**Product**
A wheeled health-check robot for kindergartens. It stands at the gate each morning, looks at each child's face, mouth and hands, reads the forehead temperature and shows the result on a touchscreen.

**Who needs it**
A kindergarten chain that runs the machines itself and repairs them with its own technician. One member of staff minds a whole queue.

**Children**
- Aged three to six, standing 450 mm before the screen.
- Foreheads 850 to 1,200 mm above the floor, read within 0.5 °C.
- Middle of the screen at eye level: 850 mm for the smallest, 980 mm for the tallest, changed within 10 s without staff.

**Safety**
- Powered movement notices a 20 N touch and backs off. A second, independent guard stands behind the first.
- Staff can stop powered movement with one push.
- It stays upright at every setting, with 100 N pushing forward at a grip or a child's 50 N at the top of the screen.
- A 300 N child may stand on the base.

**Moving and placing**
- One person wheels it over flat floors and through 700 mm doorways. It stays put once parked.
- At most 650 mm long, and 1,150 mm high at its lowest.
- 29 kg. Two people carry it over steps, with 165 N at each grip.

**Power and care**
- Four hours at 45 W away from a socket; recharged within 10 hours.
- Wiped with disinfectant daily.
- One technician changes the battery with hand tools, even if the machine has died at its highest or lowest setting.

**Business**
- 3,000 a year.
- Factory cost: at most €1,200.
- The maker builds sheet-metal and plastic equipment and assembles by hand. It has no press for large dies, and money for at most 15 moulds.

## Design

**What the children and the staff ask of it**

1. **Three loads set the structure.** With the machine at its tallest, a forward push of 100 N at the upper end of a grip, 723 mm up, gives 72 N m about the floor. A child's 50 N at the top of the screen, 1,078 mm up, gives 54 N m. Carrying puts 165 N on each grip.

**Meeting every child's eyes**

2. **The upper body rises 150 mm.** A tilting head would aim the thermometer, but it leaves the screen at one height. A tall fixed screen suits only the older children. With the lift, the middle of the screen goes from about 846 to 996 mm. At 20 mm/s the stroke takes 7.5 s.

3. **The thermometer sits in a low crest over the screen and looks nearly level.** It is about 500 mm from the forehead and has a 33° field, so it covers 500 × tan 16.5° = 148 mm either side of 970 mm. That is 820 to 1,120 mm with the lift down, and up to 1,270 mm with it up. It looks through an open bore, because a window would add its own error.

4. **Hands and mouth have their own cameras.** A 45° chest panel faces the child's hands, with a camera inside a ring light. A second camera looks 20° above level at the face. One cover glass lies flush over both cameras and the range sensor, so a cloth meets no pockets.

**A lift that stands firm**

5. **A steel mast carries two 15 mm profile rails with four ball blocks.** Plain nested tubes cost less, but their play grows on the way up to the screen. A scissor lift has pinch points all round. A 100 N push on one grip acts 196 mm off centre and 118 mm above the middle of the blocks. The worst block then takes about 158 + 54 + 25 = 237 N, against a rating of 4.61 kN.

6. **One bought 12 V, 500 N actuator stands inside the mast.** The upper body weighs about 90 N. Holding the motor to 1.5 A of its 3 A leaves roughly 250 N. Its screw locks itself, so no brake is needed. Aluminium blocks stop the carriage at 0 and 153 mm.

7. **A square aluminium column hides the mast, and a moulded sleeve slides over it with a 3 mm gap.** At the top stop they still overlap by 31 mm, so no opening appears.

**Coming down among small hands**

8. **The first guard is four sensing edges, two under the torso and two under the sleeve.** They answer to 15 N. At the bottom they still leave 79 mm over the side pods and 33 mm over the plinth.

9. **The second guard is a floating actuator foot.** Its bolt only rests in two upright slots, 30 mm of travel long, so the motor can't pull the torso down. If something holds the torso up, the foot rises and a plunger switch opens after 2 mm. The actuator has 5 mm of spare stroke, with which it lifts its own foot at each start and proves the switch.

**Standing up on a small base**

10. **Four braked swivel castors, with no drive.** Staff walk with the machine anyway, and motors would strain both cost and mass. The front castors stand under the pods' outer front corners. The rear ones stand on outriggers behind them.

11. **A long tail with a 50 × 290 × 25 mm steel bar under it, 2.8 kg, is there to keep the machine upright.** I estimate 33.5 kg in all. With the wheels swung the worst way, the centre of mass lies 238 mm behind the front ones and 250 mm before the rear ones, so the machine bears 328 N × 0.238 m = 78 N m forward and 328 × 0.250 = 82 N m backward. Without the bar, 30.6 kg with its centre of mass 25 mm further forward would bear 300 N × 0.213 m = 64 N m forward, below the 72 needed. A tail 80 mm shorter, even with a 4.5 kg bar, would bear only 73 N m forward and 60 backward, and grips 40 mm higher would ask for 76. A longer base would save the bar, but with the front wheels the needed 240 - 213 = 27 mm further forward it would measure 645 + 27 = 672 mm, over the 650 allowed.

**Skins to climb on and to wipe**

12. **ABS mouldings, mostly 2.5 to 3 mm thick, cover folded metal.** At 3,000 a year moulds pay. One pod tool and one ear tool each serve both sides, which brings the count to 13 moulds. Under a child, two pod ribs share 300 N over a 107 mm span, at about 13 MPa.

13. **The skeleton is laser-cut and folded, since the maker can't press large parts.** Chassis (6 mm), mast and carriage (3 mm) are mild steel. The torso frame, which is lifted, is 3 mm aluminium.

**Power that can't be plugged in wrongly**

14. **A 12.8 V, 20 Ah lithium iron phosphate pack lies low in the base.** 256 Wh / 45 W = 5.7 h when new. An outside 3 A charger fills it in about 7 h through a keyed socket.

15. **Battery, main switch, charger, column and motor each have a different plug on the power board.** A battery lead in the motor's socket would bypass the switch and the stop button.

16. **One 7 mm cable climbs the column and hangs in a loop for the stroke.** The computer's leads are tied in a bundle; those for the head go on through a grommet in the neck.

**Making**
- Mouldings: ABS, and polycarbonate for the light ring; cross holes drilled in jigs.
- Folded parts: laser-cut, then zinc plated, powder coated, anodised or deburred.
- Column, clevis, stop blocks and counterweight: sawn and drilled.
- Handles: bent from flat bar. Thermometer bezel: turned. Seam straps: stamped in a small die.
- Acrylic trim and light guide: laser-cut. Foam pad and tapes: die-cut. Four circuit boards of our own: placed and soldered.
- Bought: actuator, rails, castors, battery, computer, display, cameras, sensors, switches, fan, carrying labels.

**Assembly**
1. Counterweight, castors, actuator fork and foot switch go on the chassis.
2. The mast follows with its rails. The right rail lies against two dowels; the carriage lines up the left one, which is screwed down through holes in the carriage.
3. Actuator, column, battery, power board and base covers.
4. Torso frame with sleeve, then its boards.
5. Head and chest panel, each built on a bench.
6. Torso shells with handles and carrying labels, seam straps, and the rear hatch with fan and stop button.
7. Calibrate the thermometer and try both guards.

**Service**
Four screws release the rear cover with the lift dead at any height. Four more free the hood over the battery.

**Check against the brief**
- Foreheads 850 to 1,200 mm: met, 820 to 1,270.
- Temperature within 0.5 °C: to be tested; the module is rated 0.3 °C.
- Screen 850 to 980 mm: met, 846 to 996. Within 10 s: met, 7.5 s. Without staff: to be tested, as software has to choose the height.
- 20 N touch: met on the sensing edges, at 15 N. Missed beside them, where an obstacle bears about 100 N before the foot switch acts, and on the way up, where only the motor's current limit holds the force down. A load cell at the rod's pivot must reverse the lift at 20 N either way; to be tested against the rails' friction.
- Independent second guard: met on the way down, by the foot switch; missed on the way up, where there is none. For that the foot must stand on a spring, its preload to be worked out, which yields to an overload and opens a switch of its own.
- One-push stop: met; the button on the back cuts the lift's supply.
- Upright: met backward on the estimated mass; not shown forward. Forward, the machine bears 78 N m against 100 × 0.723 = 72 at the upper end of a raised grip, only 8% more on an estimate. Weighed parts must confirm the mass and its centre before release, or the steel bar must grow. Backward, it bears 82 against 54 under the child's push, and against 72 if someone pulls that grip back with 100 N. All to be tested.
- 300 N child: met by calculation on the pods, with 13 MPa in the ribs, where ABS yields at about 40, about 50 N on each rim screw and 65 MPa in the chassis's 18 mm outer strip (both double if the child stands on the pod's outer edge), and on the tail, with 300 × 480 / 4 / 744 = 48 MPa midway between its castors; the steel yields at 235 MPa. To be tested on the centre and rear covers.
- Wheeled by one person: to be tested, on 50 mm wheels, with the grips only 518 mm up and the tail reaching 361 mm behind them. 700 mm doorway: met, 516 mm wide, or 599 with the rear pedals swung outward.
- Stays put: a brake on every castor; hold to be tested.
- Length 650 mm: met, 645 over the pedals. Height 1,150 mm: met, about 1,003.
- 29 kg: missed, about 33.5 kg. The long tail and its counterweight are the price of standing up. Would the buyer accept that, at 328 / 2 = 164 N a grip?
- Carrying at 165 N a grip: to be tested. The base first drops 30 mm in the foot's slots. The small wheels don't climb sills, so this will happen often. A label over each grip tells staff to raise the lift fully and press the stop button first: the base then drops only 153 - 150 = 3 mm, onto the stop blocks. If the lift has died lower down, the 30 mm remain: a hand-set carrying lock between carriage and mast must take them up. The centre of mass lies 71 mm behind the grips, so the long tail dips toward the steps unless the two carriers hold it level with 328 × 0.071 = 23 N m between them; to be tested too, and if they can't, the grips must move back.
- Four hours: met, 5.7 h new. Recharge: met, about 7 h.
- Wiping: to be tested. The thermometer's bore is open and must not be sprayed.
- Battery change: met, eight screws, the power board's plugs and a tab on the fuse holder.
- 15 moulds: met, 13.
- Cost: not costed; a priced parts list at 3,000 a year must be set against the €1,200 before release. Served by undriven castors, shared pod and ear moulds, folded sheet and bought units.
- Known weak spot: the fan and the sensing edges share one plug type on the control board. Trying both guards at the end of assembly has to catch a swap, but one made during a repair could slip through. This stays open until the fan has a different plug.

The model that follows has no load cell, sprung foot, carrying lock or separate fan plug yet. I hold back its release for all four, and until the parts are weighed and priced; the mass waits for the buyer's answer.

design.py (build123d, millimetres) builds the pieces and their assembly, and ends with product, the parts list, where each made piece names the folder of its shop programs. Its other words: bodies: what moves as one, the first standing still; joins: how the copies of a body hold; joints: a tree, each at 0 in the pose drawn; holds_by: the pair that keeps a setting, or hand, or load; flexible: thin and springy; stops: copies that meet at the end of a range; rolls: how it runs on the floor; cables: drawn only; order: each copy with the way it comes from, and how far; show: about six seconds of the product at work; along: threaded on before the wire is fixed; in_place: wound, tied or threaded where it sits; yearly: how many are made in a year; spec: the ratings, loads, sizes and flows of such a product; drives: what moves each axis. Part 1 of 5:

FILE: design.py
"""Morning health-check robot for kindergartens: a pushed trolley with a lifting torso. It faces +x; -y is its right side."""

import functools
import math

from build123d import *


LOW, HIGH = (Align.CENTER, Align.CENTER, Align.MIN), (Align.CENTER, Align.CENTER, Align.MAX)
SIDES = (-1, 1)  # right, left
FAR = 600  # reach of a cut that goes right through

# ================================================================ sizes: general
STEEL, SHEET, ALLOY, EXTRUSION = "mild steel S235", "steel DC01", "aluminium 5052-H32", "aluminium 6063-T6"
WALL, THIN_WALL = 3, 2.5  # large and small mouldings
DRAFT, DEEP_DRAFT = 1, 0.6  # degrees; the smaller where a polished wall stands against its neighbour
TONGUE_T, TONGUE_L, TONGUE_PLAY = 1.2, 2.5, 0.2  # lap joint at the seams
RIB_T, RIB_H = 1.6, 8
HEAVY, LIGHT, THIN = 3, 2, 1.5  # sheet gauges; each is bent to an inner radius of one thickness
BOARD_T = 1.6
TAPE_T = 0.7  # double-sided foam tape behind glass
CLEAR = {2: 2.4, 3: 3.4, 4: 4.5, 5: 5.5, 6: 6.6}  # clearance holes by thread
CLINCH = {4: (5.4, 7.9, 2), 5: (6.4, 8.7, 2)}  # self-clinching nut: hole, body, height
LEAD_IN = 0.5  # chamfer at the mouths of forks and fitting holes
STANDOFF_D = 4.2  # hole of an M3 self-clinching standoff
BOSS = (6, 2.3, 3.2)  # for a 2.9 tapping screw: boss, pilot, clearance
SPIGOT_D, SPIGOT_BORE, SPIGOT_L, SPIGOT_HOLE = 7, 4.2, 2.5, 7.2  # hollow moulded dowel
WELL_D, WELL_WALL = 10, 2  # sunk screw seats

# ================================================================ sizes: base
DECK_LOW, DECK_T = 70, 6  # the chassis plate holds the castors' M10 stems
DECK = DECK_LOW + DECK_T
DECK_BACK, DECK_FRONT, DECK_HALF = -350, 146, 119.5  # its middle
WING_FRONT, WING_IN, WING_NECK, WING_R = 218, 128, 296, 18  # its wings inside the pods
WING_WINDOW, WINDOW_CORNER = [(-145, 144), (85, 144), (152, 218), (-200, 218)], 12
TAIL_X, TAIL_RELIEF, TAIL_CORNER = -226, (20, 3), 3  # its tail runs across behind the pods, and carries the rear castors as outriggers
# The pods bound the front wheels' place, so a bar under the tail draws the centre of mass back between the wheels. With every wheel swung the worst way, the robot bears
# 78 N m forward (100 N at the upper end of a raised handle is 72), 82 N m backward (50 N at the top of the raised glass is 54), and 66 N m sideways (a fifth of its weight on the raised head is 65).
FRONT_STEM, REAR_STEM = (200, 210), (-332, 240)  # x and y of the castors' stems
TRIM, TRIM_SCREW_Y, TRIM_TAP = (50, 290, 25), 135, 13  # steel flat bar
POD_X, POD_Y, POD_W = -2, 180, 118
POD_LOW, POD_TOP, POD_ROOF, POD_SLOPE = 66, 286, 266, 25  # the ends lean in by POD_SLOPE degrees
POD_R, POD_TOE_R, POD_EDGE = 36, 22, 7
POD_RIB, POD_RIBS, POD_RIB_PITCH = (1.8, 24), 6, 40  # across the roof, which bears a child
POD_TAB, POD_TAB_PITCH, POD_TAB_Y = (44, 24), 24, 76  # screwed down under the rear cover
POD_SCREW_PITCH, POD_TAP = 120, 9  # three M3 through the outer rim into the plate's edge
PLATE, PLATE_AT = (140, 46, 1), (4, -173)  # bright plate on the right pod
COVER_W = 241
COVER_PROFILE = [(-200, DECK), (-198, 138, 15), (-40, 250, 10), (92, 250, 10), (190, 143, 45), (191, DECK)]  # x, z, radius
COVER_SEAM_X, COVER_SEAM_LEAN, COVER_SEAM_GAP = 24, 2, 0.3  # the cover parts beside the column, so that it comes off with the lift down and dead
FRONT_TAB, FRONT_TAB_AT, FRONT_TAB_PITCH = (76, 22), (90, 130), 52  # the front half's feet, under the pods
REAR_TAB, REAR_TAB_AT, TAB_PLAY = (18, 24), (-208, 98), 0.5  # the rear half's feet
PLINTH_SCREW_Y, PLINTH_SCREW_Z = 40, 279  # and its two screws to the column
CHIN_LOW, CHIN_HIGH = (150, DECK), (186, 112)  # the cover's nose is cut back between these
SKIRT_W, SKIRT_BACK, SKIRT_SCREWS = 230, 118, [(130, -90), (130, 90)]
WAIST_X, WAIST_L, WAIST_W, WAIST_R, WAIST_EDGE = 27, 154, 206, 6, 4  # plinth and sleeve share this outline
PLINTH_TOP, SLEEVE_LOW, SLEEVE_TOP = 290, 331, 377
PLINTH_R, BLEND_Z, BLEND_R, BLEND_SLOPE = 7, 241, 60, 55  # the plinth's front flows into the cover's slope
PORT_X, PORT_W, PORT_TOP, PORT_FOOT, PORT_Z, PORT_PITCH = -194.5, 170, 128, -173, 103, 45  # switch, fuse and charging socket
PORT_WINDOW, PORT_SCREWS = (150, 46), [(-182, -72), (-182, 72)]
PORT_HOLES = (20, 12.2, 12.2)  # switch, fuse holder, socket
BATTERY, BATTERY_X = (96, 170, 78), -104
PAD, PAD_SQUEEZED = (80, 150, 6), 4  # foam between battery and hood, drawn as cut
HOOD_W, HOOD_FOOT, HOOD_EAR, HOOD_SCREW_Y, HOOD_PLAY = 110, 19, (40, 28), 35, 0.5
POWER_BOARD, POWER_HOLES, POWER_X = (56, 96), (48, 88), -92

# ================================================================ sizes: lift
STROKE, OVERRUN = 150, 3  # the top stop lies beyond the scatter of the actuator's end switch
COLUMN, COLUMN_T, COLUMN_R, COLUMN_LOW, COLUMN_TOP, COLUMN_GAP = 128, 2, 6, 250, 515, 3
COLUMN_SCREW_Y, COLUMN_SCREW_Z, COLUMN_STANDOFF = 48, (262, 495), 6  # in its front, under the plinth and the sleeve
MAST_X, MAST_TOP, COLUMN_PLAY = 86, 645, 0.5  # web's front face
MAST_HALF = COLUMN / 2 - COLUMN_T - COLUMN_PLAY
MAST_EDGE = [(-10, 130), (50, 335)]  # its flanges widen to gussets between these
MAST_FOOT_FRONT, MAST_FOOT_OUT, MAST_SCREWS, MAST_SCREW_Y = 74, 92, (2, 62), 80
RAIL_Y, RAIL_Z, BLOCK_Z = 31, 478, (345, 455)
DOWEL, DOWEL_PITCH = (4, 6), 240  # ISO 2338; the right rail is set against two
RAIL_ACCESS_D = 8  # the left rail is lined up by the carriage, and screwed down through it
CARRIAGE_HALF, CARRIAGE_LOW, CARRIAGE_EDGE = 56.5, 324, [(50, 372), (16, 490)]
CARRIAGE_LIP, CARRIAGE_NUT_Y, CARRIAGE_NUTS = 26, 38, (26, 48)  # its top flanges
BRACE_L, BRACE_Z, BRACE_TAB = 60, 526, 28  # two spacers brace the frame's back on the carriage
DOG_Z, STOP_BLOCK, STOP_PITCH = 420, (16, 25, 12), 12  # a block on the carriage runs between two on the mast
ACTUATOR_X, PIN_H, PIN_D, ACCESS_D = 42, 22, 6, 16
ACCESS_Z = 500  # with the torso raised and the sleeve let down, a key reaches the rod's pivot through the column
CLEVIS, CLEVIS_T, CLEVIS_PITCH, CLEVIS_UP = (34, 29, 33), 4, 18, 5  # aluminium channel: length, width, height; its middle lies above the pin
# Two guards stop the lift on its way down and send it back up. Sensing edges under torso and sleeve answer to 15 N, whatever leans on the torso.
# And the actuator's foot only rests in two upright slots, where it holds a switch shut: the motor can't pull the torso down, and 2 mm of rise open the switch.
# With the stop button pressed or the supply off, a hand lifts the torso, 90 N, by the slots' whole length.
SENSE, SENSE_R, SENSE_LEAD, SENSE_HOLE = (140, 8, 8), 3.5, 64, 4  # sensing edge: length, width, height; its lead leaves its back near one end
SENSE_UNDER_TORSO, SENSE_SLEEVE_Y = (17, 134), 94  # over the pods, and over the plinth's ledges
FORK, FORK_PITCH, FORK_TOE, FORK_SLOT, RELEASE = (68, 53, 72), (40, 78), 47, 6.3, 30  # a fork of two cheeks, which guide the gearbox over the slots' whole length
RESERVE = 5  # stroke left with the carriage on its lower stop: at each start the actuator lifts its own foot by it, which proves the switch
FOOT_SWITCH_BACK = 22  # from the foot's bolt to the switch under the gearbox
WASHER = (10, 1, 5.3)  # ISO 7089, M5
PIVOT_L, FOOT_BOLT_L, PIVOT_THREAD, PIVOT_PLAY = 30, 55, 9.5, 0.04  # ISO 7379 shoulder screws 6 f9, M5: each nut bears on the shoulder and leaves the fork free
COLUMN_CLIP, CARRIAGE_CLIP = (30, 492), (28, 560)  # y and z, x and z of the cable loop's anchors

# ================================================================ sizes: torso
TORSO_HALF, TORSO_EDGE, BELLY_X = 146, 7, 109
BACK_LOW, BACK_HIGH = (-173, 468), (-79, 624)  # the sloping back
CHEST_LOW, CHEST_HIGH = (150, 535), (130, 660)
TORSO_PROFILE = [(-62, 373, 8), (BELLY_X, 373, 18), (BELLY_X, 490, 8), (*CHEST_LOW, 8), (*CHEST_HIGH, 8), (99, 696, 8),
                 (-193, 756, 8), (-191, 737, 8), (*BACK_HIGH, 8), (*BACK_LOW, 16)]  # x, z, radius, on the side face
TORSO_RIBS_X, TORSO_RIBS_Z = (-95, 62), (410, 682)  # they pass round the handle brackets
SEAM_GAP = 0.6  # round whatever passes through the shells
STRAP, STRAP_PITCH = (44, 18), 28  # four straps are screwed across the seam, on faces that look down
STRAPS_AT = ((2, 0.5), (7, 0.2), (7, 0.8), (9, 0.5))  # the profile's corner that each follows, and its share of the way to the next
STRIP_W, STRIP_H, STRIP_T, STRIP_Z, STRIP_PITCH, STRIP_SUNK = 56, 90, 1.5, 437, 97, 0.4
GUIDE_W, GUIDE_T, GUIDE_Z, GUIDE_EAR = 50, 6, 624, 4  # blue status light
GUIDE_FRONT = 139
GUIDE_BACK, GUIDE_SHOULDER = 130.5, 134.2  # its ears lie against the inside of the wall
HANDLE_X, HANDLE_Z, HANDLE_PITCH = 11, 518, 162
CARRY_LABEL, CARRY_LABEL_UP = (90, 40, 0.3), 140  # over each handle: raise the lift fully and press the stop button before carrying
HANDLE_W, HANDLE_T, HANDLE_OUT, HANDLE_R, HANDLE_EDGE = 40, 12, 52, 26, 3
HANDLE_SCREWS, HANDLE_TAP = 20, 15  # pitch and depth of the two M6 in each end
FOOT = (68, 40, 4)
FRAME_BACK, FRAME_FRONT, FRAME_TOP, FRAME_HALF, FRAME_FLANGE = -56, 122, 660, 126, 26
SHELF_HALF, TAB_W, TAB_LOW = 100, 84, 604  # the frame's top shelf and its front tab
ARM_Y, ARM_W, ARM_FRONT, SLEEVE_SCREWS = 84, 32, 84, (-15, 65)  # the frame's arms carry the sleeve
SIDE_FRONT, SIDE_H, SIDE_IN, SIDE_SCREW_Y, SIDE_PITCH = 40, 196, 93, 103, 80  # handle brackets
SIDE_SLOT = 3  # their screws lie in slots, so that the seam is shut first
CONTROL_BOARD, CONTROL_HOLES, CONTROL_Z = (120, 72), (110, 62), 532
HOST_BOARD, HOST_HOLES, HOST_Z = (126, 80), (116, 70), 446
STATUS_BOARD, STATUS_HOLES, STATUS_Z = (76, 24), 66, 620
TALL_STANDOFF, SHORT_STANDOFF = 12, 8
GROMMET_AT, SMALL_GROMMET = (-25, 612), (20, 15, 25)  # y, z; hole, bore, rim
GROMMET_D, GROMMET_BORE, GROMMET_RIM = 25, 19, 31  # in the neck
HATCH, HATCH_UP, HATCH_SCREW_Y, HATCH_PITCH = (222, 140), 3, 82, 72
HATCH_SEAT, HATCH_STAY_W, HATCH_FOOT, HATCH_FOOT_HOLE = 108, 18, 26, 16
FAN_AT, STOP_AT, STOP_HOLE = (-34, 14), (30, -5), 16.2  # on the hatch; the host's leads rise between them
RISER_X, RISER_Y, RISER_TIE_Z, RISER_CLIP_AT = -84, -8, 548, (4, 624)  # they are tied to a bundle over the control board, and clipped to the frame above it
VENT_W, VENT_PITCH = 3, 6
NECK_X, NECK_L, NECK_W, NECK_R, NECK_EDGE, NECK_LOW = -34, 132, 150, 20, 0.8, 706
POST_BACK, POST_FRONT, POST_HALF, POST_HEEL = -88, 20, 58, -44  # neck post
POST_SCREWS, POST_SCREW_UP, NECK_FOOT_H, NECK_FOOT_SCREW_Y = (-32, 8), 22, 34, 38  # it straddles a channel on the shelf
NECK_BORE_X, HEAD_SCREW_PITCH = -40, (64, 76)

# ================================================================ sizes: chest panel
WINDOW, WINDOW_U, WINDOW_R, WINDOW_PLAY = (108, 80, 1.1), -28, 4, 0.3  # one cover glass seals lenses, ring and range sensor; it lies flush, on tape
WINDOW_SUNK = WINDOW[2] + TAPE_T
CHEST = Plane((109.5, 0, 708.5), x_dir=(1, 0, -1), z_dir=(1, 0, 1)).offset(-WINDOW_SUNK)  # the window's seat under the 45 degree face, about the ring's centre; x runs downhill
CHEST_W, CHEST_UP, CHEST_DOWN, CHEST_R, CHEST_EDGE = 91, 87, 29, 5, 4
CHEST_BACK = [(32, NECK_LOW), (31, 756.5), (24, 799)]  # x, z of collar and head, which its rim follows
CHEST_GAP, CHEST_SEAL = 2, 3  # the panel stands on a loop of sponge strip, over the shells and before the head; the strip is drawn as cut, in the middle of its gap
CHEST_OPENING_LOW, CHEST_OPENING_HALF = 670, 41.5  # in the shells, inside that loop
RING_D, RING_FLANGE, RING_PROUD, RING_T, LENS_HOLE = 46, 51, 0.5, 2, 15
RANGER_U, RANGER_HOLE, RANGER_PITCH = -33, 9.4, 21
# The face camera looks 20 degrees above level: 450 mm before the screen it sees from 650 to 1,290 mm high, with the lift down.
FACE_CAMERA_U, FACE_CAMERA_TILT, FACE_CAMERA_SUNK = -60, 25, 2.8  # its lens, turned down from the panel's face
FACE_SLOT, FACE_SLOT_U = (22, 16), -57.5
FACE_TAB, FACE_TAB_KNEE, FACE_TAB_ROOT, FACE_TAB_SLIT = 36, 22, -41, 1.5  # a cranked tab of the mount carries it
BOARD_DEPTH, RING_BOARD_D, RING_SCREW_Y = 10, 50, 30
MOUNT_DEPTH, MOUNT_UP, MOUNT_DOWN, MOUNT_HALF, MOUNT_BOSSES, MOUNT_BOSS_Y = 20, -79, 20, 40, (-72, 14), 28
MOUNT_FOOT, MOUNT_FOOT_OUT, MOUNT_SCREWS, MOUNT_SCREW_Y, MOUNT_WINDOW = (56, 96), 65, (65, 87), 56, (12, 30)
CAMERA_BOARD, CAMERA_HOLES, CAMERA_LEG, CAMERA_HOLE, CAMERA_REACH = 32, 28, 3, 18, 21.7  # 32 mm board camera with an M12 lens

# ================================================================ sizes: head
HEAD_BACK, HEAD_LOW = -141, 752
HEAD_W, HEAD_H, HEAD_L, HEAD_LEAN = 304, 204, 173, 10
HEAD_TOP_R, HEAD_LOW_R, HEAD_EDGE, FACE_T = 26, 12, 5, 4
LID_L, LID_EDGE, LID_VENT_L, LID_VENTS = 10, 8, 80, 7
GLASS, GLASS_UP, GLASS_PLAY = (276, 166, 1.1), 97, 0.6
LCD = (229, 149, 5)  # 10.1 inch 16:10 panel
SPINE_X, SPINE_W, SPINE_TOP, SPINE_FRONT = 27, 144, 178, 148  # head frame
LID_SCREW_PITCH, DRIVER_Z, SPINE_GROMMET_Z = (116, 120), 102, 32
DRIVER_BOARD, DRIVER_HOLES = (90, 60), (82, 52)
MIC, MIC_AT, MIC_HOLE = (6, 2.7), (8, 110), 6.1  # two microphones in the head's floor
EAR_L, EAR_H, EAR_OUT, EAR_R, EAR_EDGE, EAR_LEAN, EAR_AT = 124, 106, 30, 22, 4, 8, (63, 96)
EAR_RIM, EAR_SUNK = 6, 0.8  # the sunk field in its front end
GRILLE_L, GRILLE_W, GRILLE_PITCH, GRILLE_SLOTS = 38, 2.5, 6, 7
EAR_SPIGOTS, EAR_LEAD_X, EAR_LEAD_D = ((-48, -26), (48, 26)), 40, 8  # the ear is cemented on
CREST_L, CREST_W, CREST_H, CREST_PEAK, CREST_R, CREST_LEAN, CREST_EDGE, CREST_X = 86, 68, 47, -8, 12, 6, 3.5, 86
CREST_RIM, CREST_RIM_H = 1.5, 2  # the lip round its foot
BROW_D, BROW_H, BROW_FLANK = 44, 2, 45  # the raised ring round its eye
CREST_BOSSES, CREST_SPIGOTS, CREST_PILOT = ((-29, -22), (24, 22)), ((-29, 22), (24, -22)), 13
CREST_LEAD_X, CREST_LEAD_D, CREST_ACCESS_D = -6, 20, 10  # a driver reaches its screws through the head's floor
EYE_Z, EYE_D, EYE_T, EYE_DISH, EYE_POINT = 24, 32, 1.5, 24, 118  # the thermometer's black bezel, dished by a drill's point
EYE_SHANK, EYE_L, EYE_HOLE, EYE_TAIL = 24.9, 3, 25, 8
# The thermometer looks level out of the dish, through no window: 450 mm before the screen it sees foreheads from 820 to 1,120 mm high, and to 1,270 mm with the lift.
SIGHT_HOLE, SIGHT_CAN, SIGHT_COLLAR, SIGHT_BOARD = 9.3, (9.2, 7), (11, 3), 16
AERIAL_Z, AERIAL_D, AERIAL_TIP, AERIAL_L, AERIAL_STUD, AERIAL_HOLE = 22, 27, 10, 37, 8, 8.2

# ================================================================ sizes: units as sold
# stem castor with wheel brake; its wheel trails toward +x
CASTOR_D = 50  # wheel diameter
CASTOR_W = 18  # tread width
CASTOR_H = 70  # height from the floor to the head's top
CASTOR_OFF = 22  # axle's distance from the swivel axis
CASTOR_HEAD = 36  # swivel head diameter
CASTOR_CUP = 4  # height of the head's fixed cup
CASTOR_T = 2  # sheet thickness of the fork
CASTOR_KING = 12  # diameter of the king pin
CASTOR_STEM = (10, 15)  # thread and its length
DOME_NUT = (16, 8, 15.2, 12, 20)  # locks and covers the stem: across flats, hexagon, dome, thread's depth, height
CASTOR_HUB = 22  # room between the fork's legs, the hub's length
CASTOR_AXLE = 6  # axle diameter
CASTOR_RIVET = (8, -15)  # x and z of the pedal's pivot
PEDAL_T, PEDAL_TURN = 2.6, 12  # thickness, and degrees from free to locked
# Pushed to its place, the robot has all four pedals outside its pods: the front ones lead, the rear ones trail. If it was backed in, a short push forward swings them out.
LEADING_PEDAL = [(-4, -30), CASTOR_RIVET, (-22, -15), (-52, -18)]  # from the shoe to the tread's tip, which is lengthened to stand 30 mm before the pod for a toecap
TRAILING_PEDAL = [CASTOR_RIVET, (30, -16.5), (58, -20)]

# linear actuator with potentiometer
LINEAR_ACTUATOR_RET = 260  # pin to pin, drawn in; with the stroke added when out
LINEAR_ACTUATOR_PIN = 6.4  # pin holes
LINEAR_ACTUATOR_LUG = 20  # rear eye's width and thickness
LINEAR_ACTUATOR_SLOT = 0  # slot across both eyes for a flat tab, 0 in solid eyes that go inside a fork
LINEAR_ACTUATOR_ROD = 20  # rod diameter, also the front eye's thickness
LINEAR_ACTUATOR_TUBE = 33  # tube diameter
LINEAR_ACTUATOR_MOTOR = 38  # motor diameter
LINEAR_ACTUATOR_OFF = 38  # tube's axis to motor's axis
LINEAR_ACTUATOR_CAN = 58  # motor length above the gearbox
LINEAR_ACTUATOR_GEAR = 30  # gearbox height
LINEAR_ACTUATOR_LOW = 14  # rear pin to the gearbox's underside

# plunger switch with long overtravel; x and y are taken from between its two threads
PLUNGER_SWITCH = (22, 18, 12)  # case: length, height, thickness
PLUNGER_SWITCH_BELOW = 7  # threads above the case's foot
PLUNGER_SWITCH_PITCH = 12  # between the threads
PLUNGER_SWITCH_DEEP = 7  # depth of the M3 threads
PLUNGER = (5, 14)  # diameter, length
PLUNGER_TRAVEL = 8  # from free to its stop; the contacts close after the first 2
PLUNGER_FREE = 23  # its tip, free
PLUNGER_PRESSED = 4  # as it is held: 2 past its switching point and 4 short of its stop, where all tolerances together come to 1.3
PLUNGER_SWITCH_TAB = (7, 0.5, 2.8)  # terminals at the case's end: length, thickness, width
PLUNGER_SWITCH_TAB_PITCH = 6

# profile rail
PROFILE_RAIL_L = 320  # rail length; cut to order
PROFILE_RAIL_WR = 15  # rail width
PROFILE_RAIL_HR = 10  # rail height
PROFILE_RAIL_WAIST = 12.6  # rail width between the ball tracks
PROFILE_RAIL_PITCH = 40  # rail holes' pitch
PROFILE_RAIL_END = 6  # least distance from a rail hole to the rail's end
PROFILE_RAIL_HOLE = 3.5  # rail's screw hole
PROFILE_RAIL_HEAD = 6  # counterbore diameter
PROFILE_RAIL_SINK = 4.5  # counterbore depth
PROFILE_RAIL_H = 16  # height from the rail's underside to the carriage's top
PROFILE_RAIL_GAP = 4  # carriage's height above the rail's underside
PROFILE_RAIL_W = 32  # carriage width
PROFILE_RAIL_BODY = 32  # carriage width below the flange; W where it has none
PROFILE_RAIL_FLANGE = 5  # flange thickness
PROFILE_RAIL_LC = 42.1  # carriage length over its end caps
PROFILE_RAIL_LB = 26.7  # length of its steel block
PROFILE_RAIL_BX = 20  # carriage holes' pitch along the rail
PROFILE_RAIL_BY = 25  # carriage holes' pitch across
PROFILE_RAIL_TH = 3  # carriage holes' thread
PROFILE_RAIL_DEEP = 4  # carriage holes' thread depth

# fan
FAN_S = 60  # side of the square frame
FAN_T = 15  # depth of the frame
FAN_P = 50  # pitch of the four screw holes
FAN_HOLE = 4.3  # screw hole
FAN_FL = 7.5  # thickness of each of the two flanges
FAN_BORE = 57  # air duct's inner diameter
FAN_HUB = 29  # rotor hub's diameter
FAN_BLADES = 7  # blades
FAN_ARMS = 3  # struts that hold the motor
FAN_ARM = 2.4  # depth of the struts
FAN_WIRE = 1.2  # lead's outer diameter

# speaker
SPEAKER_D = 57  # outside diameter
SPEAKER_H = 17  # depth over all
SPEAKER_RIM = 3.5  # width of the gasket on the rim
SPEAKER_RIM_H = 1  # gasket thickness
SPEAKER_TRAY = 9  # basket depth, rim to floor
SPEAKER_FLOOR = 45  # diameter of the basket's floor
SPEAKER_CUP = 29  # magnet cup diameter
SPEAKER_VENT = 6  # vents in the floor

# stop button
EMERGENCY_STOP_D = 16  # threaded body in the hole
EMERGENCY_STOP_COLLAR = 20  # collar diameter
EMERGENCY_STOP_COLLAR_H = 5  # collar height
EMERGENCY_STOP_HEAD = 30  # mushroom head diameter
EMERGENCY_STOP_HEAD_H = 14  # head height
EMERGENCY_STOP_RISE = 27  # head's top above the panel, without a key
EMERGENCY_STOP_TRAVEL = 4  # travel to the latch
EMERGENCY_STOP_KEY_D = 0  # lock barrel in the head, 0 for twist release
EMERGENCY_STOP_PANEL = 2  # panel thickness that it is drawn for
EMERGENCY_STOP_MAX_PANEL = 3.5  # thickest panel
EMERGENCY_STOP_NUT = 20  # fixing ring diameter
EMERGENCY_STOP_NUT_H = 4  # fixing ring height
EMERGENCY_STOP_DEEP = 28  # depth behind the panel's front, without solder tabs
EMERGENCY_STOP_BLOCK_W = 8.8  # width of one contact block
EMERGENCY_STOP_BLOCK_L = 17.8  # length of the contact blocks
EMERGENCY_STOP_BLOCKS = 2  # contact blocks side by side
EMERGENCY_STOP_SCREW = 0  # head of a terminal screw, turned from behind (0: solder tabs)
EMERGENCY_STOP_TERM_W = 2.8  # solder tab's width (0: screw terminals)
EMERGENCY_STOP_TERM_T = 0.5  # solder tab's thickness
EMERGENCY_STOP_TERM_L = 6  # solder tab's length
EMERGENCY_STOP_BOOT = (18, 40, 1.2)  # terminal boot: from and to what depth, and its wall
EMERGENCY_STOP_LEAD = 2  # leads that the boot's holes grip

# charging socket GX12-2; z = 0 is the panel's back
GX_PINS = 5.4  # between its two pins
GX_PIN = 1  # pin diameter
GX_THREAD = 12  # thread, pitch 1 mm
GX_FRONT = 9.5  # from the panel's back to the front end
GX_FLANGE = (15, 2)  # flange diameter and thickness
GX_BACK = 6.5  # from the panel's back to the insert's end
GX_CUP = 3.5  # length of the solder cups
GX_INSIDE = 9.6  # bore for the plug
GX_KEY = (1.2, 2.2)  # the slot that keys the insert and the plug
GX_NUT = (14, 2)  # nut across flats, and thickness

# main switch
ROUND_ROCKER_SWITCH_HOLE = 20  # hole in the panel
ROUND_ROCKER_SWITCH_BEZEL = 23  # bezel's diameter
ROUND_ROCKER_SWITCH_LIP = 2  # bezel's height above the panel
ROUND_ROCKER_SWITCH_PANEL_MIN = 0.8  # thinnest panel
ROUND_ROCKER_SWITCH_PANEL_MAX = 2.5  # thickest panel
ROUND_ROCKER_SWITCH_DEPTH = 14  # body behind the panel's front, without terminals
ROUND_ROCKER_SWITCH_BALL = 16.6  # rocker's diameter
ROUND_ROCKER_SWITCH_TIP = 10  # rocker's tilt to either side
ROUND_ROCKER_SWITCH_TABS = [(0, -3.5), (0, 3.5)]  # terminals' places
ROUND_ROCKER_SWITCH_TAB = 4.8  # terminals' width
ROUND_ROCKER_SWITCH_TAB_T = 0.8  # terminals' thickness
ROUND_ROCKER_SWITCH_TAB_L = 8  # terminals' length

# cable clips
P_CLIP_NYLON_D = 7  # diameter of the cable that it holds
P_CLIP_NYLON_BUNDLE = 11  # and of the bundle that the larger one holds
P_CLIP_NYLON_W = 10  # width of the band
P_CLIP_NYLON_T = 1.2  # thickness of the band
P_CLIP_NYLON_BEND = 1  # inner radius of the upper leg's bend
P_CLIP_NYLON_HOLE = 4.4  # screw hole
P_CLIP_NYLON_HX = 8  # from the cable's side to the screw
P_CLIP_NYLON_END = 13  # from the cable's side to the legs' end

# cable tie
TIE = (3.6, 1.1)  # width and thickness of the strap
TIE_HEAD = (4.5, 6, 6)


# ================================================================ helpers
def tan(degrees):
    return math.tan(math.radians(degrees))


def outline(corners, plane=Plane.XY):
    """A face through corners (x, y) or (x, y, radius)."""
    points = [tuple(c[:2]) for c in corners]
    turn = sum(a[0] * b[1] - a[1] * b[0] for a, b in zip(points, points[1:] + points[:1]))
    with BuildSketch(plane, mode=Mode.PRIVATE) as sketch:
        Polygon(*(points if turn > 0 else points[::-1]), align=None)
        for x, y, *radius in corners:
            if radius and radius[0]:
                fillet(sketch.vertices().sort_by_distance((x, y, 0))[0], radius[0])
    return sketch.sketch


def grown(face, by):
    """The outline moved outward."""
    with BuildSketch(mode=Mode.PRIVATE) as sketch:
        add(face)
        if by:
            offset(amount=by)
    return sketch.sketch


def folded(points, t, plane):
    """The section of a bent sheet: one of its faces runs through the points, and the metal lies to their left."""
    ways = [(Vector(b) - Vector(a)).normalized() for a, b in zip(points, points[1:])]
    near, far = [], []
    for point, before, after in zip(points, ways[:1] + ways, ways + ways[-1:]):
        across = Vector(-before.Y - after.Y, before.X + after.X) * (t / (1 + before.dot(after)))
        turn = before.cross(after).Z
        radii = (0, 0) if abs(turn) < 1e-6 else (2 * t, t) if turn > 0 else (t, 2 * t)
        near.append((*point, radii[0]))
        far.append((point[0] + across.X, point[1] + across.Y, radii[1]))
    return outline(near + far[::-1], plane)


def wedge(half, low, high, draft):
    """The section of a slab that is twice half wide at z = low and narrows upward."""
    top = half - (high - low) * tan(draft)
    return outline([(-half, low), (half, low), (top, high), (-top, high)], Plane.YZ)


def grid(pitch):
    return [(a * pitch[0] / 2, b * pitch[1] / 2) for a in SIDES for b in SIDES]


def at(place, *point):
    return (place * Pos(*point)).position


def facing(point, way):
    """A place at the point whose z points that way."""
    return Plane(point, z_dir=way).location


def under(place, depth):
    """The place on the other side of a wall of that depth, turned over."""
    return place * Pos(0, 0, -depth) * Rot(180, 0, 0)


def pierce(places, d, depth):
    """Holes from each place, along its -z."""
    with Locations(*[p * Pos(0, 0, 0.5) for p in places]):
        Cylinder(d / 2, depth + 1, align=HIGH, mode=Mode.SUBTRACT)


def lead_in(places, d):
    with Locations(*places):
        Cone(d / 2, d / 2 + LEAD_IN, LEAD_IN, align=HIGH, mode=Mode.SUBTRACT)


def boss(places, d, height, pilot, depth):
    """Drafted bosses whose free ends lie at the places and which grow along -z, each with its cored hole."""
    with Locations(*places):
        Cone(d / 2 + height * tan(DEEP_DRAFT), d / 2, height, align=HIGH)
        Cone(pilot / 2 - depth * tan(DEEP_DRAFT), pilot / 2, depth, align=HIGH, mode=Mode.SUBTRACT)


def spigots(points, height):
    """Hollow dowels that stand out below z = 0, and grow from there to the height."""
    outer, inner = SPIGOT_D / 2, SPIGOT_BORE / 2
    section = [(inner, -SPIGOT_L), (outer - LEAD_IN, -SPIGOT_L), (outer, LEAD_IN - SPIGOT_L), (outer + height * tan(DEEP_DRAFT), height), (inner - height * tan(DEEP_DRAFT), height)]
    with BuildPart(mode=Mode.PRIVATE) as spigot:
        revolve(outline(section, Plane.XZ), Axis.Z)
    return [Pos(x, y) * spigot.part for x, y in points]


def well_room(seat, depth, grow=0):
    """The hollow over a sunk screw's seat."""
    with BuildPart(mode=Mode.PRIVATE) as room:
        with Locations(seat * Pos(0, 0, -THIN_WALL * bool(grow))):
            Cone(WELL_D / 2 + grow, WELL_D / 2 + grow + depth * tan(DRAFT), depth, align=LOW)
    return room.part


def lap(rim, side):
    """The section of a seam's tongue (side -1), or of the rebate that takes it (side 1)."""
    return grown(rim, TONGUE_T - WALL + TONGUE_PLAY * (side > 0)) - grown(rim, -WALL - 0.5 * (side > 0))


# ================================================================ places
UP, DOWN, AHEAD, ASTERN = (0, 0, 1), (0, 0, -1), (1, 0, 0), (-1, 0, 0)
POD_TOE_Z = POD_LOW + POD_TOE_R
POD_HALF = POD_ROOF / 2 + (POD_TOP - POD_TOE_Z) * tan(POD_SLOPE) - POD_TOE_R * (1 / math.cos(math.radians(POD_SLOPE)) - 1)
PODS = [Pos(POD_X, s * POD_Y, 0) * Rot(0, 0, 90 + 90 * s) for s in SIDES]  # one moulding serves both sides
FRONT_CASTORS, REAR_CASTORS = [[Pos(x, s * y, DECK_LOW) * Rot(0, 0, 180) for s in SIDES] for x, y in (FRONT_STEM, REAR_STEM)]  # as they stand after a push forward
CASTOR_NUTS = [Pos(0, 0, DECK_T) * c for c in FRONT_CASTORS + REAR_CASTORS]
TRIM_AT = Pos(DECK_BACK + TRIM[0] / 2, 0, DECK_LOW)
TRIM_HOLES = [Pos(0, s * TRIM_SCREW_Y) for s in SIDES]
TRIM_SCREWS = [TRIM_AT * h * Pos(0, 0, DECK_T) for h in TRIM_HOLES]
WING_OUT = POD_Y + POD_W / 2 - WALL - (DECK - POD_LOW) * tan(DEEP_DRAFT)
POD_RIM_Z = DECK - DECK_T / 2
POD_RIM_HOLES = [facing((k * POD_SCREW_PITCH, (POD_RIM_Z - POD_LOW) * tan(DEEP_DRAFT) - POD_W / 2, POD_RIM_Z), (0, -1, 0)) for k in (-1, 0, 1)]  # this and the next in the pod's frame
POD_TAB_HOLES = [Pos(s * POD_TAB_PITCH / 2, POD_TAB_Y, DECK + WALL) for s in SIDES]
POD_RIM_SCREWS, POD_TAB_SCREWS = [[p * h for p in PODS for h in holes] for holes in (POD_RIM_HOLES, POD_TAB_HOLES)]
EDGE_THREADS = [p * Pos(0, 0, WING_OUT - abs(p.position.Y)) for p in POD_RIM_SCREWS]
COVER_SEAM = Plane((COVER_SEAM_X, 0, DECK), (0, 1, 0), (1, 0, -tan(COVER_SEAM_LEAN)))
FRONT_TAB_SCREWS = [Pos(FRONT_TAB_AT[0] + x, y, DECK + WALL) for x, y in grid((FRONT_TAB_PITCH, 2 * FRONT_TAB_AT[1] + WALL))]
REAR_TAB_SCREWS = [Pos(REAR_TAB_AT[0] - 1, s * REAR_TAB_AT[1], DECK + WALL) for s in SIDES]
PLINTH_SCREWS, PLINTH_STUDS = [[facing((WAIST_X - reach, s * PLINTH_SCREW_Y, PLINTH_SCREW_Z), ASTERN) for s in SIDES]
                               for reach in (WAIST_L / 2 + (PLINTH_TOP - PLINTH_SCREW_Z) * tan(DEEP_DRAFT), COLUMN / 2)]
SKIRT_SCREW_PLACES = [Pos(x, y, DECK + THIN) for x, y in SKIRT_SCREWS]
PORT_SCREW_PLACES = [Pos(x, y, DECK + THIN) for x, y in PORT_SCREWS]
SWITCH, FUSE, SOCKET = PORTS = [Plane((PORT_X, k * PORT_PITCH, PORT_Z), (0, -1, 0), ASTERN).location for k in (-1, 0, 1)]
HOOD_UNDER = DECK + BATTERY[2] + PAD_SQUEEZED
HOOD_HALF = BATTERY[0] / 2 + HOOD_PLAY
HOOD_SCREWS = [Pos(BATTERY_X + x, y, DECK + THIN) for x, y in grid((2 * HOOD_HALF + HOOD_FOOT + 5, 2 * HOOD_SCREW_Y))]
POWER = Pos(POWER_X, 0, HOOD_UNDER + SHORT_STANDOFF)
POWER_SCREWS = [POWER * Pos(x, y, BOARD_T) for x, y in grid(POWER_HOLES)]

MAST_SCREW_PLACES = [Pos(x, s * MAST_SCREW_Y, DECK + HEAVY) for s in SIDES for x in MAST_SCREWS]
RAIL_X = MAST_X - HEAVY
CARRIAGE_X = RAIL_X - PROFILE_RAIL_H  # the carriage's front face
RAILS = [Plane((RAIL_X, s * RAIL_Y, RAIL_Z), UP, ASTERN).location for s in SIDES]
BLOCKS = [r * Pos(z - RAIL_Z, 0) for r in RAILS for z in BLOCK_Z]
RAIL_HOLES = (PROFILE_RAIL_L - 2 * PROFILE_RAIL_END) // PROFILE_RAIL_PITCH + 1
RAIL_SEATS = [r * Pos((k - (RAIL_HOLES - 1) / 2) * PROFILE_RAIL_PITCH, 0) for r in RAILS for k in range(RAIL_HOLES)]
DOWELS = [facing((MAST_X, (PROFILE_RAIL_WR + DOWEL[0]) / 2 - RAIL_Y, RAIL_Z + s * DOWEL_PITCH / 2), ASTERN) for s in SIDES]
# Screws under a block or behind a brace tab are reached with the carriage one pitch higher.
HIDDEN_SEATS = [p for p in RAIL_SEATS if any(abs(p.position.Z - z) < PROFILE_RAIL_LC / 2 + 3 for z in BLOCK_Z) or p.position.Y > 0 and abs(p.position.Z - BRACE_Z) < BRACE_TAB / 2 + 3]
RAIL_ACCESS = [p * Pos(0, 0, PROFILE_RAIL_H + HEAVY) for p in RAIL_SEATS[RAIL_HOLES:] if p not in HIDDEN_SEATS]
BLOCK_SCREWS = [b * Pos(x, y, PROFILE_RAIL_H + HEAVY) for b in BLOCKS for x, y in grid((PROFILE_RAIL_BX, PROFILE_RAIL_BY))]
TRAVEL = STROKE + OVERRUN
STOP_BLOCKS = [Plane((RAIL_X, 0, z), UP, ASTERN).location for z in (DOG_Z - STOP_BLOCK[0], DOG_Z + TRAVEL + STOP_BLOCK[0])] + [Plane((CARRIAGE_X, 0, DOG_Z), UP, AHEAD).location]
STOP_HOLES = [Pos(0, s * STOP_PITCH / 2) for s in SIDES]
STOP_SCREWS, DOG_SCREWS = [[under(b * h, HEAVY) for b in blocks for h in STOP_HOLES] for blocks in (STOP_BLOCKS[:2], STOP_BLOCKS[2:])]
FOOT_PIN = Pos(ACTUATOR_X, 0, DECK + PIN_H)
ACTUATOR = FOOT_PIN * Pos(0, 0, (PIN_D - PIVOT_PLAY - LINEAR_ACTUATOR_PIN) / 2)  # its eye is seated on the bolt
CHEEKS = [Pos(ACTUATOR_X, 0, DECK) * Rot(0, 0, 90 + 90 * s) for s in SIDES]
ROD_Z = DECK + PIN_H + LINEAR_ACTUATOR_RET + RESERVE
ON_CLEVIS = Plane((CARRIAGE_X - HEAVY, 0, ROD_Z + CLEVIS_UP), UP, ASTERN).location
CLEVIS_SEATS = [ON_CLEVIS * Pos(s * CLEVIS_PITCH / 2, 0) for s in SIDES]
CHEEK_HOLES = [Pos(s * FORK_PITCH[0] / 2, -FORK_PITCH[1] / 2, HEAVY) for s in SIDES]
FORK_SCREWS = [c * h for c in CHEEKS for h in CHEEK_HOLES]
PIVOT = Pos(-CLEVIS_UP, -CLEVIS[1] / 2, PIN_H) * Rot(90, 0, 0)  # in the clevis
FOOT_PIVOT = FOOT_PIN * Pos(0, -FORK[1] / 2) * Rot(90, 0, 0)
SWITCH_Z = ACTUATOR.position.Z - DECK + LINEAR_ACTUATOR_LOW - PLUNGER_FREE + PLUNGER_PRESSED
SWITCH_SEATS = [facing((FOOT_SWITCH_BACK + s * PLUNGER_SWITCH_PITCH / 2, -FORK[1] / 2, SWITCH_Z), (0, -1, 0)) for s in SIDES]  # in the cheek's frame
FOOT_SWITCH = Plane((ACTUATOR_X - FOOT_SWITCH_BACK, FORK[1] / 2 - HEAVY, DECK + SWITCH_Z), AHEAD, (0, -1, 0)).location
ROD_ACCESS = [facing((ACTUATOR_X, s * COLUMN / 2, ACCESS_Z), (0, s, 0)) for s in SIDES]
COLUMN_SCREWS = [facing((WAIST_X + COLUMN / 2, s * COLUMN_SCREW_Y, z), AHEAD) for s in SIDES for z in COLUMN_SCREW_Z]
CLIPS = [Plane((WAIST_X - COLUMN / 2 + COLUMN_T, *COLUMN_CLIP), (0, -1, 0), AHEAD).location,
         Plane((CARRIAGE_CLIP[0], HEAVY - CARRIAGE_HALF, CARRIAGE_CLIP[1]), AHEAD, (0, 1, 0)).location]
CLIP_EYE, RISER_EYE = [Pos(d / 2 + P_CLIP_NYLON_HX, 0) for d in (P_CLIP_NYLON_D, P_CLIP_NYLON_BUNDLE)]
CLIP_LEGS = 2 * P_CLIP_NYLON_T + 0.2
CLIP_TOPS = [c * CLIP_EYE * Pos(0, 0, CLIP_LEGS) for c in CLIPS]
CLIP_SCREWS = [under(c * CLIP_EYE, t) for c, t in zip(CLIPS, (COLUMN_T, HEAVY))]
COLUMN_HOLES = [(COLUMN_SCREWS, CLEAR[3]), (CLIP_SCREWS[:1], CLEAR[4]), (PLINTH_STUDS, STANDOFF_D), (ROD_ACCESS, ACCESS_D)]
CHASSIS_THREADS = {CASTOR_STEM[0]: CASTOR_NUTS, 6: MAST_SCREW_PLACES, 5: FORK_SCREWS,
                   4: SKIRT_SCREW_PLACES + PORT_SCREW_PLACES + HOOD_SCREWS + POD_TAB_SCREWS + FRONT_TAB_SCREWS + REAR_TAB_SCREWS}

SHELF_SCREWS = [Pos(x, s * CARRIAGE_NUT_Y, FRAME_TOP) for s in SIDES for x in CARRIAGE_NUTS]
BRACE_SCREWS = [facing((FRAME_BACK, s * CARRIAGE_NUT_Y, BRACE_Z), ASTERN) for s in SIDES]
SLEEVE_SEATS = [facing((x, s * ARM_Y, SLEEVE_TOP - THIN_WALL), DOWN) for s in SIDES for x in SLEEVE_SCREWS]
CONTROL, HOST = [Plane((FRAME_BACK + HEAVY - TALL_STANDOFF, 0, z), (0, -1, 0), ASTERN).location for z in (CONTROL_Z, HOST_Z)]
STATUS = Plane((FRAME_FRONT - HEAVY + SHORT_STANDOFF, 0, STATUS_Z), (0, 1, 0), AHEAD).location
BACK_SCREWS = [b * Pos(x, y, BOARD_T) for b, holes in ((CONTROL, CONTROL_HOLES), (HOST, HOST_HOLES)) for x, y in grid(holes)]
STATUS_SCREWS = [STATUS * Pos(s * STATUS_HOLES / 2, 0, BOARD_T) for s in SIDES]
FRAME_GROMMET = facing((FRAME_BACK, *GROMMET_AT), ASTERN)
RISER_CLIP = Plane((FRAME_BACK, *RISER_CLIP_AT), (0, 1, 0), ASTERN).location
RISER_SCREWS = [RISER_CLIP * RISER_EYE * Pos(0, 0, CLIP_LEGS)]
CROWN = TORSO_HALF * tan(DRAFT)  # the draft lifts the seam so far over the side's outline
TORSO_EDGES = [Plane((SENSE_UNDER_TORSO[0], s * SENSE_UNDER_TORSO[1], TORSO_PROFILE[0][1] - (TORSO_HALF - SENSE_UNDER_TORSO[1]) * tan(DRAFT)), ASTERN, (0, s * tan(DRAFT), -1)).location for s in SIDES]
SLEEVE_EDGES = [Plane((WAIST_X, s * SENSE_SLEEVE_Y, SLEEVE_LOW), AHEAD, DOWN).location for s in SIDES]
TORSO_EDGE_HOLES, SLEEVE_EDGE_HOLES = [[e * Pos(SENSE_LEAD, 0) for e in edges] for edges in (TORSO_EDGES, SLEEVE_EDGES)]
HANDLES = [Pos(HANDLE_X, s * TORSO_HALF, HANDLE_Z) * Rot(-s * 90, 0, 0) for s in SIDES]
HANDLE_HOLES = grid((HANDLE_SCREWS, HANDLE_PITCH))
SIDE_SCREWS = [Plane((FRAME_BACK - HEAVY, s * SIDE_SCREW_Y, HANDLE_Z + k * SIDE_PITCH), (0, 1, 0), ASTERN).location for s in SIDES for k in (0, 1)]  # reached through the hatch's opening
STRAP_EDGES = [(*[Vector(TORSO_PROFILE[k][0], 0, TORSO_PROFILE[k][1]) for k in (n, (n + 1) % len(TORSO_PROFILE))], share) for n, share in STRAPS_AT]
STRAPS = [Plane(a + (b - a) * share, (0, 1, 0), Vector(0, 1, 0).cross(b - a)).offset(CROWN).location for a, b, share in STRAP_EDGES]
STRAP_HOLES = [Rot(0, s * DRAFT, 0) * Pos(s * STRAP_PITCH / 2, 0) for s in SIDES]
RIGHT_SEAM, LEFT_SEAM = [[strap * hole for strap in STRAPS] for hole in STRAP_HOLES]
STRIPS = [Plane((BELLY_X - STRIP_SUNK + (TORSO_HALF - abs(k) * STRIP_PITCH - STRIP_W / 2) * tan(DRAFT), k * STRIP_PITCH, STRIP_Z), (0, 1, 0), AHEAD).location for k in (-1, 0, 1)]
BACK = Plane(((BACK_LOW[0] + BACK_HIGH[0]) / 2, 0, (BACK_LOW[1] + BACK_HIGH[1]) / 2), (0, -1, 0), (BACK_LOW[1] - BACK_HIGH[1], 0, BACK_HIGH[0] - BACK_LOW[0])).location
HATCH_FACE = BACK * Pos(0, HATCH_UP, (TORSO_HALF - HATCH[0] / 2) * tan(DRAFT))
HATCH_HOLES = grid((2 * HATCH_SCREW_Y, HATCH_PITCH))
STAY_LOW, STAY_HIGH = [(HATCH_FACE * Pos(0, s * HATCH_SEAT / 2, -2 * LIGHT)).position for s in SIDES]
STAY_ROOT = STAY_LOW.Z - (FRAME_BACK - STAY_LOW.X) * (BACK_HIGH[0] - BACK_LOW[0]) / (BACK_HIGH[1] - BACK_LOW[1])
STAY_FEET = [facing((FRAME_BACK - LIGHT, 0, z), ASTERN) for z in (STAY_ROOT - HATCH_FOOT_HOLE, STAY_HIGH.Z + HATCH_FOOT_HOLE)]
STAY_SCREWS = [Pos(0, s * HATCH_SCREW_Y) * f for s in SIDES for f in STAY_FEET]
FAN = under(HATCH_FACE * Pos(*FAN_AT), LIGHT)
STOP = HATCH_FACE * Pos(*STOP_AT)
NECK_FOOT_SCREWS = [Pos(x, s * NECK_FOOT_SCREW_Y, FRAME_TOP + LIGHT) for s in SIDES for x in POST_SCREWS]
POST_SCREW_PLACES = [facing((x, s * (POST_HALF + LIGHT), FRAME_TOP + POST_SCREW_UP), (0, s, 0)) for s in SIDES for x in POST_SCREWS]
POST_TOP = HEAD_LOW - THIN_WALL
NECK_SCREWS = [facing((NECK_BORE_X + x, y, POST_TOP - LIGHT), DOWN) for x, y in grid(HEAD_SCREW_PITCH)]

MOUNT_SCREW_PLACES = [Pos(x, s * MOUNT_SCREW_Y, FRAME_TOP + LIGHT) for s in SIDES for x in MOUNT_SCREWS]
MOUNT_SEATS = [under(Pos(u, s * MOUNT_BOSS_Y), MOUNT_DEPTH) for s in SIDES for u in MOUNT_BOSSES]  # these and the next two in the chest panel's frame
BOARD_SEATS = [under(Pos(u, s * y), BOARD_DEPTH) for u, y in ((0, RING_SCREW_Y), (RANGER_U, RANGER_PITCH / 2)) for s in SIDES]
CAMERAS = [Pos(0, 0, -MOUNT_DEPTH - LIGHT), Pos(FACE_CAMERA_U, 0, -FACE_CAMERA_SUNK) * Rot(0, FACE_CAMERA_TILT, 0) * Pos(0, 0, -CAMERA_REACH)]
CAMERA_SCREWS = [under(CHEST.location * c * Pos(x, y), CAMERA_LEG + BOARD_T) for c in CAMERAS for x, y in grid((CAMERA_HOLES, CAMERA_HOLES))]

HEAD = Pos(HEAD_BACK, 0, HEAD_LOW) * Rot(0, DEEP_DRAFT, 0)  # tipped by its draft, so that its floor is level
IN_HEAD = HEAD.inverse()  # what follows is in the head's frame
FACE = Plane((HEAD_L, 0, 0), x_dir=(0, 1, 0), z_dir=(1, 0, tan(HEAD_LEAN)))  # its front; y runs up the slope
SCREEN = FACE.location * Pos(0, GLASS_UP, -GLASS[2])
EARS = [Pos(0, s * HEAD_W / 2, EAR_AT[1]) * Rot(0, 0, -s * DEEP_DRAFT) * Pos(EAR_AT[0], 0, 0) * Rot(-s * 90, 0, 0) for s in SIDES]
CREST = Pos(0, 0, HEAD_H) * Rot(0, DEEP_DRAFT, 0) * Pos(CREST_X, 0, 0)
CREST_SEATS = [CREST * Pos(x, y) for x, y in CREST_BOSSES]
CREST_ACCESS = [under(CREST * Pos(x, y), HEAD_H - 2 * (CREST_X + x) * tan(DEEP_DRAFT)) for x, y in CREST_BOSSES]
SPIGOT_SEATS = [e * Pos(x, y) for e in EARS for x, y in EAR_SPIGOTS] + [CREST * Pos(x, y) for x, y in CREST_SPIGOTS]
BROW, AERIAL = [Plane((s * CREST_L / 2 + (CREST_PEAK - s * CREST_L / 2) * z / CREST_H, 0, z), (0, 1, 0), (s * CREST_H, 0, CREST_L / 2 - s * CREST_PEAK)).location
                for s, z in ((1, EYE_Z), (-1, AERIAL_Z))]  # on the crest's two slopes; these and the next in its frame
EYE = BROW * Pos(0, 0, BROW_H)
EYE_BACK = (EYE * Pos(0, EYE_SHANK / 2, -EYE_L)).position.X  # the bezel ends in a cone whose upper side stands upright here
SIGHT = Plane((EYE_BACK - SIGHT_COLLAR[1], 0, EYE.position.Z), (0, 1, 0), AHEAD).location
SIGHT_BORE = EYE.inverse() * facing(EYE.position, AHEAD)  # in the bezel's frame
NECK_SEATS = [IN_HEAD * p * Pos(0, 0, -LIGHT - THIN_WALL) for p in NECK_SCREWS]
NECK_BORE = IN_HEAD * Pos(NECK_BORE_X, 0, HEAD_LOW + WALL + LIGHT)
MICS = [IN_HEAD * facing((MIC_AT[0], s * MIC_AT[1], HEAD_LOW), DOWN) for s in SIDES]
LID_SEATS = [facing((SPINE_X - THIN_WALL, y, DRIVER_Z + z), ASTERN) for y, z in grid(LID_SCREW_PITCH)]
DRIVER = Plane((SPINE_X + LIGHT - SHORT_STANDOFF, 0, DRIVER_Z), (0, -1, 0), ASTERN).location  # just under the lid
SPINE_GROMMET = facing((SPINE_X, 0, SPINE_GROMMET_Z), ASTERN)
DRIVER_SCREWS = [DRIVER * Pos(x, y, BOARD_T) for x, y in grid(DRIVER_HOLES)]
HEAD_HOLES = [(SPIGOT_SEATS, SPIGOT_HOLE), ([e * Pos(EAR_LEAD_X, 0) for e in EARS], EAR_LEAD_D), (CREST_SEATS, BOSS[2]), ([CREST * Pos(CREST_LEAD_X, 0)], CREST_LEAD_D),
              (CREST_ACCESS, CREST_ACCESS_D), (MICS, MIC_HOLE), (NECK_SEATS, CLEAR[5]), ([under(NECK_BORE, LIGHT + WALL)], GROMMET_D)]  # drilled across the mould's pull
CREST_HOLES = [([EYE], EYE_HOLE), ([AERIAL], AERIAL_HOLE)]


# ================================================================ made pieces: base
def make_chassis():
    (relief_l, relief_w), outrigger, slot = TAIL_RELIEF, REAR_STEM[1] + WING_R, POD_X - WING_NECK / 2 - TAIL_X
    half = [(DECK_FRONT, WING_IN, TAIL_CORNER), (WING_FRONT, WING_IN, WING_R), (WING_FRONT, WING_OUT, WING_R), (TAIL_X + relief_l, WING_OUT), (TAIL_X + relief_l - relief_w, WING_OUT - relief_w),
            (TAIL_X, WING_OUT - relief_w, TAIL_CORNER), (TAIL_X, outrigger, WING_R), (DECK_BACK, outrigger, WING_R)]
    with BuildPart() as chassis:
        with BuildSketch(Plane.XY.offset(DECK_LOW)):
            add(outline(half + [(x, -y, *r) for x, y, *r in half[::-1]]))
            add([outline([(x, s * y, WINDOW_CORNER) for x, y in WING_WINDOW]) for s in SIDES], mode=Mode.SUBTRACT)
            with Locations(*[(TAIL_X + slot / 2, s * (DECK_HALF + WING_IN) / 2) for s in SIDES]):  # the pods' inner walls hang through these
                RectangleRounded(slot, WING_IN - DECK_HALF, TAIL_CORNER, mode=Mode.SUBTRACT)
        extrude(amount=DECK_T)
        pierce(TRIM_SCREWS, CLEAR[6], DECK_T)
        for d, places in CHASSIS_THREADS.items():
            pierce([Pos(p.position.X, p.position.Y, DECK) for p in places], d, DECK_T)
        with Locations(*EDGE_THREADS):
            Cylinder(1.5, POD_TAP, align=HIGH, mode=Mode.SUBTRACT)  # M3
            Cylinder(1.25, POD_TAP + 2, align=HIGH, mode=Mode.SUBTRACT)
    return chassis.part


def make_counterweight():
    with BuildPart() as bar:
        Box(*TRIM, align=HIGH)
        with Locations(*TRIM_HOLES):
            Cylinder(3, TRIM_TAP, align=HIGH, mode=Mode.SUBTRACT)  # M6
            Cylinder(2.5, TRIM_TAP + 3, align=HIGH, mode=Mode.SUBTRACT)
        lead_in(TRIM_HOLES, 6)
    return bar.part


@functools.cache
def pod_body(inset=0):
    knee = POD_TOP - (POD_HALF - POD_ROOF / 2) / tan(POD_SLOPE)
    half = [(POD_HALF, POD_LOW - 10), (POD_HALF, knee, POD_TOE_R), (POD_ROOF / 2, POD_TOP, POD_R)]
    with BuildPart(mode=Mode.PRIVATE) as body:
        extrude(Plane.XZ * grown(outline(half + [(-x, *rest) for x, *rest in half[::-1]]), -inset), POD_W, both=True)
        extrude(wedge(POD_W / 2 - inset + 10 * tan(DEEP_DRAFT), POD_LOW - 10, POD_TOP + 1, DEEP_DRAFT), FAR, both=True, mode=Mode.INTERSECT)
        fillet([e for e in body.edges() if abs(e.center().Y) > POD_W / 4 and e.center().Z > POD_LOW], POD_EDGE - inset)
    return body.part


def pod_rim():
    """The pod from the side: what lies under this line is open."""
    toe = POD_HALF - WALL
    half = [(toe, POD_LOW, POD_TOE_R - WALL), (toe, POD_TOE_Z), (FAR, POD_TOE_Z), (FAR, FAR)]
    return outline(half + [(-x, *rest) for x, *rest in half[::-1]], Plane.XZ)


def pod_tab(low):
    """The tab at the foot of the inner wall, drawn down to that height."""
    with BuildPart(mode=Mode.PRIVATE) as tab:
        with BuildSketch(Plane.XY.offset(DECK + WALL)):
            with Locations((0, POD_W / 2 - 1 + POD_TAB[1] / 2)):
                Rectangle(*POD_TAB)
        extrude(amount=low - DECK - WALL, taper=-3 * DRAFT)
    return tab.part


def pod_moulding():
    neck, high = WING_NECK / 2 + 2, DECK + WALL + TAB_PLAY
    near, far = [FRONT_TAB_AT[0] - POD_X + s * (FRONT_TAB[0] / 2 + 2) for s in SIDES]
    half = [(neck + 1, POD_LOW - 1), (neck, DECK), (far + 0.5, DECK), (far, high), (near, high), (near - 0.5, DECK)]
    with BuildPart(mode=Mode.PRIVATE) as ribs:
        with BuildSketch(Plane.XY.offset(POD_TOP - WALL + 1)):
            with GridLocations(POD_RIB_PITCH, 0, POD_RIBS, 1):
                Rectangle(POD_RIB[0], POD_W)
        extrude(amount=-POD_RIB[1] - 1, taper=DEEP_DRAFT)
        add(pod_body(WALL / 2), mode=Mode.INTERSECT)
    with BuildPart() as pod:
        add(pod_body())
        add(pod_body(WALL), mode=Mode.SUBTRACT)
        add(ribs.part)
        extrude(pod_rim(), FAR, both=True, mode=Mode.INTERSECT)
        extrude(outline(half + [(-x, z) for x, z in half[::-1]], Plane.XZ), -POD_W, mode=Mode.SUBTRACT)  # the inner wall stands on the chassis, astride the cover's foot
        add(pod_tab(DECK))
        pierce(POD_TAB_HOLES, CLEAR[4], WALL)
    return pod.part


def make_pod():
    moulding = pod_moulding()
    with BuildPart() as pod:
        add(moulding)
        pierce(POD_RIM_HOLES, CLEAR[3], WALL)
    return pod.part


def make_pod_plate():
    with BuildPart() as plate:
        with BuildSketch():
            RectangleRounded(*PLATE[:2], 2)
        extrude(amount=PLATE[2])
    return plate.part
